**Hand-over after the visit to the spare-parts warehouse**

They need a ball transfer table: an unpowered conveyor section topped with free-turning steel balls, on which a packer can push, turn and line up a flat-bottomed box by hand. Packers now lift boxes wherever two lines meet. With their sister sites they would take 1,000 tables a year.

**Fits into**
- A 609.6 mm place in the line between roller sections, which can be shifted a few millimetres and drawn up by their bolts. Their frames are 88.9 mm high and 406.4 mm apart inside; the roller tops are 95.25 mm above the support face.
- Each end joins with two 3/8 in bolts a side, 25.4 and 63.5 mm above the support face and 19 mm outside the frame's inner face.
- 3/8 in bolts also hold the floor supports (533.4 mm apart) and side guides (304.8 mm apart), 18 mm outside the inner face.
- Overall width: 530 mm at most.
- Some stations will later swap part of the ball area for their own rollers: 48.3 mm across, 7/16 in hexagon axles, 76.2 mm apart.

**Use**
- Boxes from 260 mm square, up to 136 kg, anywhere on the table. A bad box may put 34 kg on one ball.
- Box bottoms sag up to 5 mm. Boxes also leave sideways where no guides are fitted.
- Starting push: 50 N at most with 136 kg. Speed: up to 0.8 m/s.
- Cardboard dust, and drips from wet boxes.
- One fitter lifts the table into place: 22 kg at most.
- A worn ball must be changed on site with hand tools, with the table left in line. Balls must stay in if the table is turned over in transport.

**Cost and making**
Aim for a factory cost of 240 euros. We are a sheet-metal conveyor maker with our own presses. We can't grind curved tracks, and two people do all the assembly, so nobody can set ball heights by hand.

The designer's answer:

## What the boxes do to the balls

A 136 kg box weighs about 1,335 N. The smallest box, 260 mm square, decides how close the balls must stand.

| Ball pitch | Fewest balls under a 260 mm box, square on | Fair share | Verdict |
|---|---|---|---|
| 101.6 mm | 4 | 334 N | uses the whole 34 kg allowance with perfect sharing |
| 76.2 mm | 9 | 148 N | a ball may carry 2.25 times its share |
| 50.8 mm | 25 | 53 N | at least 84 balls to pay for |

I take 76.2 mm: five across and eight along, forty balls. The end rows lie 25.4 mm from one end and 50.8 mm from the other. Two tables coupled the same way round therefore keep the pitch across the joint.

## Rolling, because sliding is too heavy

A ball in a plain plastic cup, with friction of about 0.15, needs 0.15 × 1,335 = 200 N. The limit is 50 N. So each 25.4 mm load ball runs on loose 3.175 mm balls in a hard cup. At an estimated 2.5% of the load, the push is about 33 N.

The small balls must recirculate, or travel would end when they reached the edge. The cup's track has a radius of 12.7 + 3.175 = 15.875 mm and ends 50° from the bottom. There the small balls come free of the load, enter a gallery one ball wide, and roll back down a 30° ramp. The fill is 104 balls. It is counted, because a short fill could starve the track at speed.

## Forty units at a few euros each

If two thirds of the 240 euros goes on the units, each may cost 4 euros. Turned bodies and ground tracks don't fit that, and we can't grind the tracks anyway. At 40,000 units a year, press tools pay. The unit is a stack of pressings:

- The base shell stands on the deck and carries the cup on its rim.
- The retainer walls and roofs the gallery.
- A felt ring wipes the ball and holds oil.
- The cover clamps the stack, its skirt crimped under the base.

The cover's opening is 23.4 mm, 2 mm less than the ball, so the ball stays in when inverted. The gap to the running ball is about 0.5 mm. Water that passes the felt leaves by a 1.5 mm drain in the cup and three windows low in the base.

One 1/4-20 stud and a nut from below hold each unit. Its square neck is keyed in the base, so the stud can't spin there.

## A deck that is stiff and still liftable

| Deck | For | Against |
|---|---|---|
| One flat plate | no bends | needs about 12 mm to match a folded pan's stiffness: 406 × 610 × 12 mm is 23 kg alone |
| One large folded pan | fewer bolts | the whole ball area must come out to fit rollers |
| Four folded pans, 3 mm | about 7 kg together; each comes out alone | sixteen bolts |

Four pans win. Each fills 152.4 mm of the length and carries ten units. Two of the customer's rollers fit where one comes out, on hexagon holes already in the rails. The axles are 71.1 mm up, which puts the roller tops at 71.1 + 24.15 = 95.25 mm.

The worst pan carries two of the three loaded rows, 890 N. With these in the middle, the moment is 68 N m. The section through five holes has a modulus of about 1,050 mm³, so the lips see 65 MPa.

The weak spot is the end, where the lips stop and a flat strip 134 × 3 mm runs into the tab. With the load beside a rail and the tab held quite rigid, the end moment would be 44.4 N m. Over 201 mm³ that is 221 MPa, and this soft sheet may yield from about 140 MPa. Tab and rail will give and lower it. I round the relief's root to R1.5, but it still raises the stress there. It may settle once under the first full load; that it then stays elastic, box after box, isn't shown. Before release the pans need a stronger galvanised sheet, such as S350GD with a yield of 350 MPa, and a sum for the root with its notch and repeated loads.

## Rails with their flanges outward

The neighbours fix the rail's height. Flanges pointing inward would miss the customer's bolts, which lie 18 and 19 mm outside the frame's inner face, and would pass the outer covers by only about 1 mm. Outward, they also leave the pan nuts open to a spanner. The table becomes 476 mm wide, which the 530 mm limit allows.

The worst box, leaving sideways, puts its whole 1,335 N on one rail. Midway between supports 533.4 mm apart, that gives only about 16 MPa in bending.

## Level without setting

Each pan bolt has a square neck. It lies on the floor of the rail's square hole, and the pan's tab hangs on it. The pan's weight takes up the play the same way at every bolt, so nobody shims or measures. The units seat directly on the deck.

## Pieces and how they are made

| Piece | Count | Material | Process and what it asks |
|---|---|---|---|
| Side rail | 2 | mild steel S235 | laser, two bends, powder coat; one bend radius |
| Coupler plate | 4 | mild steel S235 | one die stroke, welded into the rail before coating |
| Pan | 4 | galvanised steel DX51D | laser, four bends; no welding on the zinc |
| Base shell | 40 | steel DC01 | drawn, rim coined to height, zinc plated; generous radii |
| Race cup | 40 | steel DC01 | drawn, track coined, case hardened to 60 HRC, oiled |
| Retainer | 40 | steel DC01 | drawn, pierced, zinc plated; slightly sloping wall |
| Cover | 40 | steel DC01 | drawn, pierced, plated, crimped; no undercut before crimping |
| Stud | 40 | cold-heading steel C10C | headed, thread rolled, staked |
| Felt wiper | 40 | felt | steel-rule die |

Bought: load balls, support balls, 5/16 in square-neck bolts, and serrated flange nuts for pans and studs.

## Order of assembly

1. Stake the stud in the base and lay the cup on its rim.
2. Meter in the small balls with light oil. Hold the retainer down and roll the load ball in through it.
3. Add the felt and cover, and crimp the skirt.
4. Fix ten units in each pan from below, at 5 N m a nut.
5. Weld the coupler plates into the rails, then powder coat.
6. Bolt the pans between the rails, let them hang, and tighten to 20 N m.

## Check against the brief

| Target | Verdict |
|---|---|
| Length, frame spacing and height, conveying plane | met: 609.6, 406.4, 88.9 and 95.25 mm |
| Bolts for joints, supports and guides | met, at the given positions |
| Width up to 530 mm | 476 mm without stops; to be checked with them, as they have 27 mm a side |
| Customer's rollers | met: two in place of each pan |
| 136 kg anywhere, on a 260 mm box | not shown: up to 221 MPa at the pans' ends, where the relief root may settle; needs the stronger sheet and the root's sum, then a test |
| 34 kg on one ball | to be tested, for marks in the cup |
| 5 mm sag, leaving sideways | met for height: ball tops 6.35 mm above the rails, 5.7 mm above the covers; to be tested with 136 kg, which may put 445 N on each of three edge balls as it leaves |
| Push up to 50 N | to be tested; estimate 33 N |
| 0.8 m/s | to be tested: the track must not starve |
| Dust and drips | to be tested |
| 22 kg | met: 19 kg (rails with couplers and bolts 5, pans 7, units 7); the stops go on after the lift |
| Ball changed in place | met: one nut from below |
| Balls stay in when inverted | met: opening 2 mm under the ball |
| No height setting | met for assembly: the pans hang on their bolts; how even the ball tops come out isn't shown, so the tolerances of deck, base rim and cup track must be added up |
| 240 euros | not costed, and the stops come on top; prices, and the hours two people need for 1,000 tables a year, are still to be worked out; served by pressed units, coined tracks and one nut a unit |

Nothing brakes a box, so a table that isn't level lets it drift, and 136 kg can run off an open side onto the packer's feet. The table as it stands misses the need to prevent that. Before release, each side where boxes leave must get a stop that the packer can lower to the rail's top. It will add cost and weight, so it is bolted on after the table is lifted into place; every other side must have its guide before the first box. The model doesn't have the stops yet. Their guide, latch and fixing still have to be worked out. At 0.8 m/s the box brings 0.5 × 136 × 0.8² = 44 J, so a stop that gives 10 mm must hold 4.4 kN on average. Raised, the stops may leave no gap that a 260 mm box can pass. Lowered, they and their bolt heads may stand at most 6.35 − 5 = 1.35 mm above the rail, or a sagging box will catch on them.

One more trade-off remains. The rails' spare round holes lie about one thickness from the upper bend and may pull a little out of round. That does no harm: they are 12.7 mm wide, and the pans' spare slots in front of them pass no bolt over 9.5 mm.

design.py (build123d, millimetres) builds the pieces and their assembly, and ends with product, the parts list, where each made piece names the folder of its shop programs. Its other words: bodies: what moves as one, the first standing still; joins: how the copies of a body hold; joints: a tree, each at 0 in the pose drawn; order: each copy with the way it comes from, and how far; show: about six seconds of the product at work; set: formed after fitting; carries: the load of its use; yearly: how many are made in a year; spec: the ratings, loads, sizes and flows of such a product.

FILE: design.py
import math

from build123d import *


# Side rail
LENGTH = 609.6
BETWEEN = 406.4  # between the rails' webs
RAIL_H = 88.9
RAIL_W = 34.9
RAIL_T = 3
RAIL_R = 3  # inside bend radius
RAIL_CORNER = 1.5  # on the flanges' tips
PROUD = 6.35  # the conveying plane, above the rails
ROLLER_D = 48.3  # the 1.9 in roller that can take a pan's place
AXLE_AF = 11.6  # roller frame: hexagon holes for 7/16 in axles, behind the pans' tabs
AXLE_PITCH = 76.2
AXLE_COUNT = round(LENGTH / AXLE_PITCH)
AXLE_Z = RAIL_H + PROUD - ROLLER_D / 2  # rollers lie level with the balls
SPARE_HOLE = 12.7  # behind each of the tabs' spare slots
FLANGE_HOLE = 11.1  # for 3/8 in bolts
FLANGE_HOLE_X = 18  # from the web's outer face
GUARD_SPAN = 304.8  # between the top flange's holes
LEG_SPAN = 533.4  # between the lower flange's holes, for floor supports

# Coupler plate: flush with the rail's end, so that two sections bolt face to face
COUPLER_T = 3
COUPLER_H = 77
COUPLER_W = RAIL_W - RAIL_T
COUPLER_R = 1.5
COUPLER_SLOT = (15, 10)  # for 3/8 in bolts
COUPLER_PITCH = 38.1

# Pan
PANS = 4
PAN_PITCH = LENGTH / PANS
PAN_W = 149.2
PAN_T = 3
PAN_R = 3  # inside bend radius
LIP_H = 25.4
LIP_L = 391
TAB_H = 28
TAB_L = 134
PAN_CORNER = 5
RELIEF_R = 1.5  # root of the corner relief, on the flat between the lip's bend and the tab's
TAB_SLOT = (17.5, 9.5)  # spare, one near each end
TAB_SLOT_Z = 15.8  # above the deck
TAB_SLOT_SPAN = 114.3
GRID = 25.4
GRID_COUNT = (15, 5)
GRID_HOLE = 9.1  # 23/64 in, round the stud's staked neck
UNIT_PITCH = 3 * GRID
UNIT_COUNT = (5, 2)  # on each pan, in its first and fourth rows of holes

# Ball unit; z = 0 is its seat
UNIT_D = 44.5
UNIT_H = 34.9
DECK_Z = RAIL_H + PROUD - UNIT_H
BALL_D = 25.4
BALL_Z = UNIT_H - BALL_D / 2
COVER_T = 0.8
COVER_BORE = UNIT_D - 2 * COVER_T
COVER_HOLE = 23.4
COLLAR = ((12.4, 28.4), (13.3, 27.2))  # raised ring round the ball: radius and height inside, at its top and its foot
SHOULDER = (19.5, 24.5)  # radius and height inside
SHOULDER_R = 8
STEP_R = 0.8  # the cover's smallest inside radius
CRIMP = 0.8  # of skirt that lies on the base's cone
BASE_T = 1.5
BASE_D = COVER_BORE - 0.3  # the cover slips over it
BASE_H = 13.5
BASE_SEAT = 13  # radius
BASE_SLOPE = 25
BASE_R = 5
BASE_HOLE = 6.6  # square
OUTLET = (5, 4, 1.5)  # long, wide, corner: windows at the foot of the cone let water and dirt out, clear of the deck
OUTLETS = (14, 3)  # radius and count
LUG = (5, 1.2)  # wide and high: lugs on the base's rim stand in notches of the cup and centre it
LUGS = 4
NOTCH = (5.3, 2)  # wide and deep
SMALL_D = 3.175  # support balls, 1/8 in
SMALL_STEP = 13  # degrees from ring to ring
SMALL_RINGS = (6, 12, 17, 21)  # balls under load
RETURNING = ((14.1, 15.2, 27), (14.8, 18.4, 21))  # radius, height and count of each tier in the gallery; a smaller fill starves the race
CUP_T = 1.5
CUP_D = 42
CUP_R = BALL_D / 2 + SMALL_D  # coined, then case hardened
CUP_LIP_R = 3
CUP_TOP = BASE_H + CUP_T
RAMP = 30  # slope of the gallery's floor, down which the balls feed back into the race
RAMP_TOP = 17  # radius
DRAIN = 1.5  # less than the room over the stud's head
RETAINER_T = 0.8
RETAINER_D = 41.6
RETAINER_TOP = 23.6
RETAINER_WALL = (17.2, 17.3)  # radius at its top and at its foot: the gallery is one ball wide
RETAINER_R = 1.6
RETAINER_HOLE = 26.4
WAIST = CUP_TOP + RETAINER_T
FELT_BORE = 24.6  # as cut: soft wool felt, SAE F-10, that hugs the ball lightly
FELT_D = 32  # as cut: the cover pinches its rim on the retainer by a fifth
FELT_T = 3

# Stud, 1/4-20 UNC: the square neck keys it in the base, and is staked under it
STUD_D = 6.35
STUD_PITCH = 1.27
STUD_L = 17.5  # below the seat
STUD_BLANK = 5.5  # before the thread is rolled
STUD_NECK = 3
STUD_CORNERS = 8.6  # across the neck's blunt corners
STUD_STAKE = 1  # height of the staked cone, which also leads the unit into its hole
STUD_HEAD = (12.7, 1.7)
STUD_EDGE = 0.5
STUD_THREAD = (-STUD_L - BASE_T, -STUD_NECK - STUD_PITCH)  # from and to, under the head

# Carriage bolt 5/16-18 x 3/4, ASME B18.5, grade 5
BOLT_D = 7.94
BOLT_PITCH = 1.41
BOLT_L = 19
BOLT_HEAD = (18.3, 4.4)
BOLT_NECK = 4
BOLT_SPAN = 38.1
BOLT_Z = 73

# Square holes for the bolts' necks: each neck lies on the floor of the rail's hole and the tab hangs on it, which sets the pan's height
SQUARE = 8.4
RAIL_SQUARE = 8.7  # 11/32 in, with room for the powder coat
RAIL_SQUARE_Z = BOLT_Z + (RAIL_SQUARE - BOLT_D) / 2
TAB_SQUARE_Z = BOLT_Z - (SQUARE - BOLT_D) / 2 - DECK_Z  # above the deck

# Serrated flange nuts, ASME B18.2.2: thread, across flats, height, flange
STUD_NUT = (STUD_D, 11.1, 6, 15.1)
PAN_NUT = (BOLT_D, 12.7, 7.2, 17.3)
NUT_RIM = 1

UP = (Align.CENTER, Align.CENTER, Align.MIN)
DOWN = (Align.CENTER, Align.CENTER, Align.MAX)


def make_side_rail():
    """The web's outer face is x = 0; the flanges point to +x."""
    with BuildPart() as rail:
        with BuildSketch(Plane.XZ):
            with BuildLine():
                FilletPolyline((RAIL_W, 0), (0, 0), (0, RAIL_H), (RAIL_W, RAIL_H), radius=RAIL_R + RAIL_T)
                offset(amount=RAIL_T, side=Side.RIGHT)
            make_face()
        extrude(amount=LENGTH / 2, both=True)
        fillet(rail.edges().filter_by(Axis.Z).group_by(Axis.X)[-1], RAIL_CORNER)
        with BuildSketch(Plane.YZ):
            with Locations((0, AXLE_Z)), GridLocations(AXLE_PITCH, 0, AXLE_COUNT, 1):
                RegularPolygon(AXLE_AF / 2, 6, major_radius=False)
            with Locations((0, RAIL_SQUARE_Z)), GridLocations(PAN_PITCH, 0, PANS, 1):
                with GridLocations(BOLT_SPAN, 0, 2, 1):
                    Rectangle(RAIL_SQUARE, RAIL_SQUARE)
                with GridLocations(TAB_SLOT_SPAN, 0, 2, 1):
                    Circle(SPARE_HOLE / 2)
        extrude(amount=RAIL_T, mode=Mode.SUBTRACT)
        for z, span in ((0, LEG_SPAN), (RAIL_H - RAIL_T, GUARD_SPAN)):
            with Locations((FLANGE_HOLE_X, 0, z)), GridLocations(0, span, 1, 2):
                Cylinder(FLANGE_HOLE / 2, RAIL_T, align=UP, mode=Mode.SUBTRACT)
    return rail.part


def make_coupler_plate():
    with BuildPart() as plate:
        with BuildSketch():
            RectangleRounded(COUPLER_W, COUPLER_H, COUPLER_R)
            with GridLocations(0, COUPLER_PITCH, 1, 2):
                SlotOverall(*COUPLER_SLOT, mode=Mode.SUBTRACT)
        extrude(amount=COUPLER_T / 2, both=True)
    return plate.part


def make_pan():
    """The deck's top is z = 0."""
    bend = PAN_R + PAN_T
    with BuildPart() as pan:
        with BuildSketch(Plane.XZ):  # deck and tabs
            with BuildLine():
                x = BETWEEN / 2
                FilletPolyline((-x, TAB_H), (-x, -PAN_T), (x, -PAN_T), (x, TAB_H), radius=bend)
                offset(amount=PAN_T, side=Side.LEFT)
            make_face()
        extrude(amount=TAB_L / 2, both=True)
        with BuildSketch(Plane.YZ):  # deck and lips
            with BuildLine():
                y = PAN_W / 2
                FilletPolyline((-y, -LIP_H), (-y, 0), (y, 0), (y, -LIP_H), radius=bend)
                offset(amount=PAN_T, side=Side.RIGHT)
            make_face()
        extrude(amount=LIP_L / 2, both=True)
        fillet(pan.edges().filter_by(Axis.Z).sort_by_distance((0, 0, 0))[:4], RELIEF_R)
        fillet(pan.edges().filter_by(Axis.X).group_by(Axis.Z)[-1], PAN_CORNER)
        fillet(pan.edges().filter_by(Axis.Y).group_by(Axis.Z)[0], PAN_CORNER)
        with GridLocations(GRID, GRID, *GRID_COUNT):
            Hole(GRID_HOLE / 2)
        with BuildSketch(Plane.YZ):
            with Locations((0, TAB_SLOT_Z)), GridLocations(TAB_SLOT_SPAN, 0, 2, 1):
                SlotOverall(*TAB_SLOT, rotation=90)
            with Locations((0, TAB_SQUARE_Z)), GridLocations(BOLT_SPAN, 0, 2, 1):
                Rectangle(SQUARE, SQUARE)
        extrude(amount=BETWEEN / 2, both=True, mode=Mode.SUBTRACT)
    return pan.part


def pressing(line, thickness, side):
    """A round shell of even thickness, to one side of a line that runs from the axis outward."""
    with BuildPart() as shell:
        with BuildSketch(Plane.XZ):
            with BuildLine():
                add(line)
                offset(amount=thickness, side=side)
            make_face()
        revolve(axis=Axis.Z)
    return shell.part


def on_cone(radius):
    """The point of the base's cone at this radius."""
    return Vector(radius, (radius - BASE_SEAT) * math.tan(math.radians(BASE_SLOPE)))


def cover_line(hem=None):
    """The cover's inside: crimped under the base, or with a straight skirt down to z = hem."""
    seat, bore = RETAINER_D / 2, COVER_BORE / 2
    step = bore - seat  # a 45 degree step centres and clamps the retainer
    points = [(0, COLLAR[0][1]), *COLLAR, SHOULDER, (seat - step, WAIST + step), (bore, WAIST - step)]
    radii = [STEP_R, STEP_R + COVER_T, SHOULDER_R, STEP_R + COVER_T, STEP_R]
    with BuildLine() as line:
        if hem is None:
            under = BASE_R * math.tan(math.radians(45 - BASE_SLOPE / 2)) + CRIMP
            end = on_cone(bore) - Vector(under, 0).rotate(Axis.Z, BASE_SLOPE)
            FilletPolyline(*points, on_cone(bore), end, radius=[*radii, BASE_R])
        else:
            FilletPolyline(*points, (bore, hem), radius=radii)
    return line.wire()


def make_cover(hem=None):
    with BuildPart() as cover:
        add(pressing(cover_line(hem), COVER_T, Side.LEFT))
        Cylinder(COVER_HOLE / 2, UNIT_H, align=UP, mode=Mode.SUBTRACT)
    return cover.part


def base_line():
    """The base shell's outside, up to the lugs' tops."""
    with BuildLine() as line:
        FilletPolyline((0, 0), (BASE_SEAT, 0), on_cone(BASE_D / 2), (BASE_D / 2, BASE_H + LUG[1]), radius=BASE_R)
    return line.wire()


def make_base_shell(pierced=True):
    with BuildPart() as base:
        add(pressing(base_line(), BASE_T, Side.LEFT))
        with BuildSketch(Plane.XY.offset(BASE_H)):
            Circle(UNIT_D / 2)
            with PolarLocations(BASE_D / 2, LUGS):
                Rectangle(LUG[0], LUG[0], mode=Mode.SUBTRACT)
        extrude(amount=LUG[1], mode=Mode.SUBTRACT)
        if pierced:
            with BuildSketch():
                Rectangle(BASE_HOLE, BASE_HOLE)
                with PolarLocations(*OUTLETS):
                    RectangleRounded(*OUTLET)
            extrude(amount=BASE_H, mode=Mode.SUBTRACT)
    return base.part


def cup_line():
    """The raceway, the lip where the support balls come free, the ramp on which they return, and the flange."""
    slope = math.radians(RAMP)
    to_ramp = RAMP_TOP * math.sin(slope) + (BALL_Z - CUP_TOP) * math.cos(slope)  # from the load ball's centre
    turn = math.degrees(math.acos((to_ramp + CUP_LIP_R) / (CUP_R + CUP_LIP_R)))
    with BuildLine() as line:
        race = CenterArc((0, BALL_Z), CUP_R, -90, RAMP + turn)
        lip = JernArc(race @ 1, race % 1, CUP_LIP_R, -turn)
        FilletPolyline(lip @ 1, (RAMP_TOP, CUP_TOP), (CUP_D / 2, CUP_TOP), radius=CUP_LIP_R)
    return line.wire()


def make_race_cup():
    with BuildPart() as cup:
        add(pressing(cup_line(), CUP_T, Side.RIGHT))
        with BuildSketch():
            Circle(DRAIN / 2)
            with PolarLocations(CUP_D / 2, LUGS):
                RectangleRounded(2 * NOTCH[1], NOTCH[0], CUP_T / 2)
        extrude(amount=CUP_TOP, mode=Mode.SUBTRACT)
    return cup.part


def retainer_line():
    """The retainer's outside: it roofs the return gallery and carries the felt."""
    top, foot = RETAINER_WALL
    with BuildLine() as line:
        FilletPolyline((0, RETAINER_TOP), (top, RETAINER_TOP), (foot, WAIST), (RETAINER_D / 2, WAIST), radius=RETAINER_R)
    return line.wire()


def make_retainer():
    with BuildPart() as retainer:
        add(pressing(retainer_line(), RETAINER_T, Side.RIGHT))
        Cylinder(RETAINER_HOLE / 2, UNIT_H, align=UP, mode=Mode.SUBTRACT)
    return retainer.part


def make_felt_wiper():
    with BuildPart() as felt:
        Cylinder(FELT_D / 2, FELT_T, align=UP)
        Hole(FELT_BORE / 2)
    return felt.part


def make_stud(staked=True):
    """The head bears on z = 0. Staking spreads the neck's corners into a cone under the base."""
    with BuildPart() as stud:
        Cylinder(STUD_HEAD[0] / 2, STUD_HEAD[1], align=UP)
        chamfer(stud.edges().sort_by(Axis.Z)[-1], STUD_EDGE)
        with BuildSketch():
            Rectangle(STUD_D, STUD_D)
            Circle(STUD_CORNERS / 2, mode=Mode.INTERSECT)
        extrude(amount=-BASE_T if staked else -STUD_NECK)
        if staked:
            with Locations((0, 0, -BASE_T)):
                Cone(STUD_D / 2, STUD_CORNERS / 2, STUD_STAKE, align=DOWN)
                Cylinder(STUD_D / 2, STUD_NECK - BASE_T, align=DOWN)
        Cylinder(STUD_BLANK / 2, -STUD_THREAD[1], align=DOWN)
        with Locations((0, 0, STUD_THREAD[0])):
            Cylinder(STUD_D / 2, STUD_THREAD[1] - STUD_THREAD[0], align=UP)
        chamfer(stud.edges().sort_by(Axis.Z)[0], STUD_EDGE)
    return stud.part


def make_load_ball():
    with BuildPart() as ball:
        Sphere(BALL_D / 2)
    return ball.part


def make_support_balls():
    """One unit's fill of loose balls, drawn as one set"""
    pitch_r = (BALL_D + SMALL_D) / 2
    with BuildPart() as balls:
        for ring, count in enumerate(SMALL_RINGS, 1):
            angle = math.radians(ring * SMALL_STEP)
            with Locations((0, 0, BALL_Z - pitch_r * math.cos(angle))), PolarLocations(pitch_r * math.sin(angle), count):
                Sphere(SMALL_D / 2)
        for radius, height, count in RETURNING:
            with Locations((0, 0, height)), PolarLocations(radius, count):
                Sphere(SMALL_D / 2)
    return balls.part


def make_carriage_bolt():
    """The head bears on z = 0."""
    across, high = BOLT_HEAD
    dome = (across**2 / 4 + high**2) / (2 * high)
    with BuildPart() as bolt:
        with Locations((0, 0, high - dome)):
            Sphere(dome)
        split(bisect_by=Plane.XY, keep=Keep.TOP)
        Box(BOLT_D, BOLT_D, BOLT_NECK, align=DOWN)
        with Locations((0, 0, -BOLT_NECK)):
            Cylinder(BOLT_D / 2, BOLT_L - BOLT_NECK, align=DOWN)
        chamfer(bolt.edges().sort_by(Axis.Z)[0], BOLT_PITCH / 2)
    return bolt.part


def make_flange_nut(thread, flats, height, flange):
    """The flange bears on z = 0; its teeth are left off"""
    with BuildPart() as nut:
        with BuildSketch():
            RegularPolygon(flats / 2, 6, major_radius=False)
        extrude(amount=height)
        Cylinder(flange / 2, NUT_RIM, align=UP)
        with Locations((0, 0, NUT_RIM)):
            Cone(flange / 2, flats / 2, NUT_RIM, align=UP)
        Hole(thread / 2)
    return nut.part


# Places
RAILS = [Rot(0, 0, turn) * Pos(BETWEEN / 2, 0, 0) for turn in (0, 180)]
COUPLERS = [rail * Pos(RAIL_T + COUPLER_W / 2, end * (LENGTH - COUPLER_T) / 2, RAIL_H / 2) * Rot(90, 0, 0) for rail in RAILS for end in (-1, 1)]
DECKS = [Pos(0, 0, DECK_Z) * place for place in GridLocations(0, PAN_PITCH, 1, PANS)]
UNITS = [deck * Pos(0, -GRID / 2, 0) * place for deck in DECKS for place in GridLocations(UNIT_PITCH, UNIT_PITCH, *UNIT_COUNT)]
BOLTS = [rail * Pos(-PAN_T, deck.position.Y + side * BOLT_SPAN / 2, BOLT_Z) * Rot(0, -90, 0) for rail in RAILS for deck in DECKS for side in (-1, 1)]

if __name__ == "__main__":
    side_rail, coupler_plate, pan = make_side_rail(), make_coupler_plate(), make_pan()
    base_shell, stud, race_cup, retainer, cover = make_base_shell(), make_stud(), make_race_cup(), make_retainer(), make_cover()
    support_balls, load_ball, felt_wiper = make_support_balls(), make_load_ball(), make_felt_wiper()
    pan_bolt, pan_nut, stud_nut = make_carriage_bolt(), make_flange_nut(*PAN_NUT), make_flange_nut(*STUD_NUT)
    assembly = Compound(children=[
        *[place * side_rail for place in RAILS],  # Side rail
        *[place * coupler_plate for place in COUPLERS],  # Coupler plate
        *[place * pan for place in DECKS],  # Pan
        *[place * pan_bolt for place in BOLTS],  # Pan bolt
        *[place * Pos(0, 0, -PAN_T - RAIL_T) * Rot(180, 0, 0) * pan_nut for place in BOLTS],  # Pan nut
        *[place * base_shell for place in UNITS],  # Base shell
        *[place * Pos(0, 0, BASE_T) * stud for place in UNITS],  # Stud
        *[place * race_cup for place in UNITS],  # Race cup
        *[place * support_balls for place in UNITS],  # Support balls
        *[place * Pos(0, 0, BALL_Z) * load_ball for place in UNITS],  # Load ball
        *[place * retainer for place in UNITS],  # Retainer
        *[place * Pos(0, 0, RETAINER_TOP) * felt_wiper for place in UNITS],  # Felt wiper
        *[place * cover for place in UNITS],  # Cover
        *[place * Pos(0, 0, -PAN_T) * Rot(180, 0, 0) * stud_nut for place in UNITS],  # Stud nut
    ])


def copies(piece, numbers):
    return [f"{piece}-{n}" for n in numbers]


def thread(male, d, pitch, start, end):
    return [{"male": male, "d": d, "pitch": pitch, "from": [0, 0, start], "to": [0, 0, end]}]


def put(names, way, travel):
    return {"put": names, "from": way, "travel": travel}


EACH = range(1, len(UNITS) + 1)
PER_PAN, PER_RAIL = len(UNITS) // PANS, len(BOLTS) // 2
SMALL = sum(SMALL_RINGS) + sum(count for *_, count in RETURNING)
SIDES = ((1, 1), (2, -1))  # each rail, and the way its flanges point
ABOVE, BELOW = [0, 0, 1], [0, 0, -1]
UNIT_LOAD, TABLE_LOAD = 334, 1335  # newtons: 75 lb on one ball, 300 lb on the table

product = {
    "name": "Ball transfer table",
    "yearly": 1000,
    "pieces": {
        # Rails and coupler plates are powder coated together
        "Side rail": {"folder": "side_rail", "material": "mild steel S235", "finish": "#16332a paint"},
        "Coupler plate": {"folder": "coupler_plate", "material": "mild steel S235", "finish": "#16332a paint"},
        "Pan": {"folder": "pan", "material": "galvanised steel DX51D", "finish": "zinc steel"},
        "Base shell": {"folder": "base_shell", "material": "steel DC01", "finish": "zinc steel"},
        "Stud": {"folder": "stud", "material": "cold-heading steel C10C", "finish": "zinc steel", "set": True, "threads": thread(True, STUD_D, STUD_PITCH, *STUD_THREAD)},
        "Race cup": {"folder": "race_cup", "material": "steel DC01", "finish": "steel"},
        "Retainer": {"folder": "retainer", "material": "steel DC01", "finish": "zinc steel"},
        "Felt wiper": {"folder": "felt_wiper", "material": "felt", "finish": "grey felt"},
        "Cover": {"folder": "cover", "material": "steel DC01", "finish": "bright zinc steel", "set": True},
        "Load ball": {"bought": f"BALL {BALL_D}", "material": "bearing steel 100Cr6", "finish": "chrome"},
        "Support balls": {"bought": f"{SMALL} loose bearing balls 1/8 in, grade 200, hardened chrome steel", "material": "bearing steel 100Cr6", "finish": "chrome", "grams": 13},
        "Pan bolt": {"bought": "carriage bolt 5/16-18 x 3/4, ASME B18.5, grade 5, zinc plated", "material": "steel", "finish": "zinc steel", "grams": 12,
                     "threads": thread(True, BOLT_D, BOLT_PITCH, -BOLT_L, -BOLT_NECK)},
        "Pan nut": {"bought": "serrated flange nut 5/16-18, grade 5, zinc plated", "material": "steel", "finish": "zinc steel", "grams": 6,
                    "threads": thread(False, BOLT_D, BOLT_PITCH, 0, PAN_NUT[2])},
        "Stud nut": {"bought": "serrated flange nut 1/4-20, zinc plated", "material": "steel", "finish": "zinc steel", "grams": 4,
                     "threads": thread(False, STUD_D, STUD_PITCH, 0, STUD_NUT[2])},
    },
    "bodies": {"frame": ["Side rail-1"], **{f"ball {n}": [f"Load ball-{n}"] for n in EACH}},
    "joins": [
        *[[f"Coupler plate-{n}", f"Side rail-{(n + 1) // 2}", "weld"] for n in range(1, len(COUPLERS) + 1)],  # MIG to the web: a fillet inside, and a seam outside that is dressed flush
        *[[f"Stud-{n}", f"Base shell-{n}", "stake"] for n in EACH],
        *[[f"Cover-{n}", f"Base shell-{n}", "crimp"] for n in EACH],
    ],
    # Each load ball turns without end about every axis
    "joints": [{"name": f"ball {n}", "type": "ball", "on": "frame", "moves": f"ball {n}", "at": list((place * Pos(0, 0, BALL_Z)).position), "axis": ABOVE, "range": [-180, 180]}
               for n, place in enumerate(UNITS, 1)],
    "order": [
        # The support balls are metered loose into the empty bowl, and they and the felt are oiled; they go in as one set
        # The retainer is held down while the load ball is rolled in through it, which spreads them into the gallery and centres the retainer
        *[{"group": f"unit {n}", "steps": [
            {"put": [f"Base shell-{n}"]},
            *[put([f"{piece}-{n}"], ABOVE, 35) for piece in ("Stud", "Race cup", "Support balls", "Retainer", "Load ball", "Felt wiper", "Cover")],
        ]} for n in EACH],
        # Stud nuts are tightened to 5 N m, pan nuts to 20 N m once the pans hang on their bolts
        *[{"group": f"deck {p}", "steps": [
            {"put": [f"Pan-{p}"]},
            put([f"@unit {n}" for n in EACH[(p - 1) * PER_PAN:p * PER_PAN]], ABOVE, 50),
            put(copies("Stud nut", EACH[(p - 1) * PER_PAN:p * PER_PAN]), BELOW, 30),
        ]} for p in range(1, PANS + 1)],
        *[{"group": f"rail {r}", "steps": [
            {"put": [f"Side rail-{r}"]},
            put(copies("Coupler plate", (2 * r - 1, 2 * r)), [out, 0, 0], 40),
        ]} for r, out in SIDES],
        {"put": ["@rail 1"]},
        put([f"@deck {p}" for p in range(1, PANS + 1)], [-1, 0, 0], 30),
        put(copies("Pan bolt", range(1, PER_RAIL + 1)), [-1, 0, 0], 20),
        put(copies("Pan nut", range(1, PER_RAIL + 1)), [1, 0, 0], 40),
        put(["@rail 2"], [-1, 0, 0], 30),
        put(copies("Pan bolt", range(PER_RAIL + 1, 2 * PER_RAIL + 1)), [1, 0, 0], 20),
        put(copies("Pan nut", range(PER_RAIL + 1, 2 * PER_RAIL + 1)), [-1, 0, 0], 40),
    ],
    "show": [{"move": {f"ball {n}.{way}": angle for n in EACH}, "seconds": 1.5}
             for way, angle in (("tilt", 180), ("tilt", 0), ("lean", 180), ("lean", 0))],
    "carries": [{"on": copies("Load ball", EACH), "newtons": TABLE_LOAD}],
    "spec": {
        "size": [LENGTH, BETWEEN + 2 * RAIL_W, DECK_Z + UNIT_H],
        "grams": 19000,
        # The rails take rollers where a pan is taken out; a spare ball unit has the same stud
        "mates": [*[[f"Side rail-{r}", "roller frame", [out * BETWEEN / 2, AXLE_PITCH / 2, AXLE_Z], [-out, 0, 0]] for r, out in SIDES], ["Stud-1", "1/4-20"]],
        "loads": [{"on": "Load ball-16", "newtons": UNIT_LOAD, "way": BELOW}],
    },
}
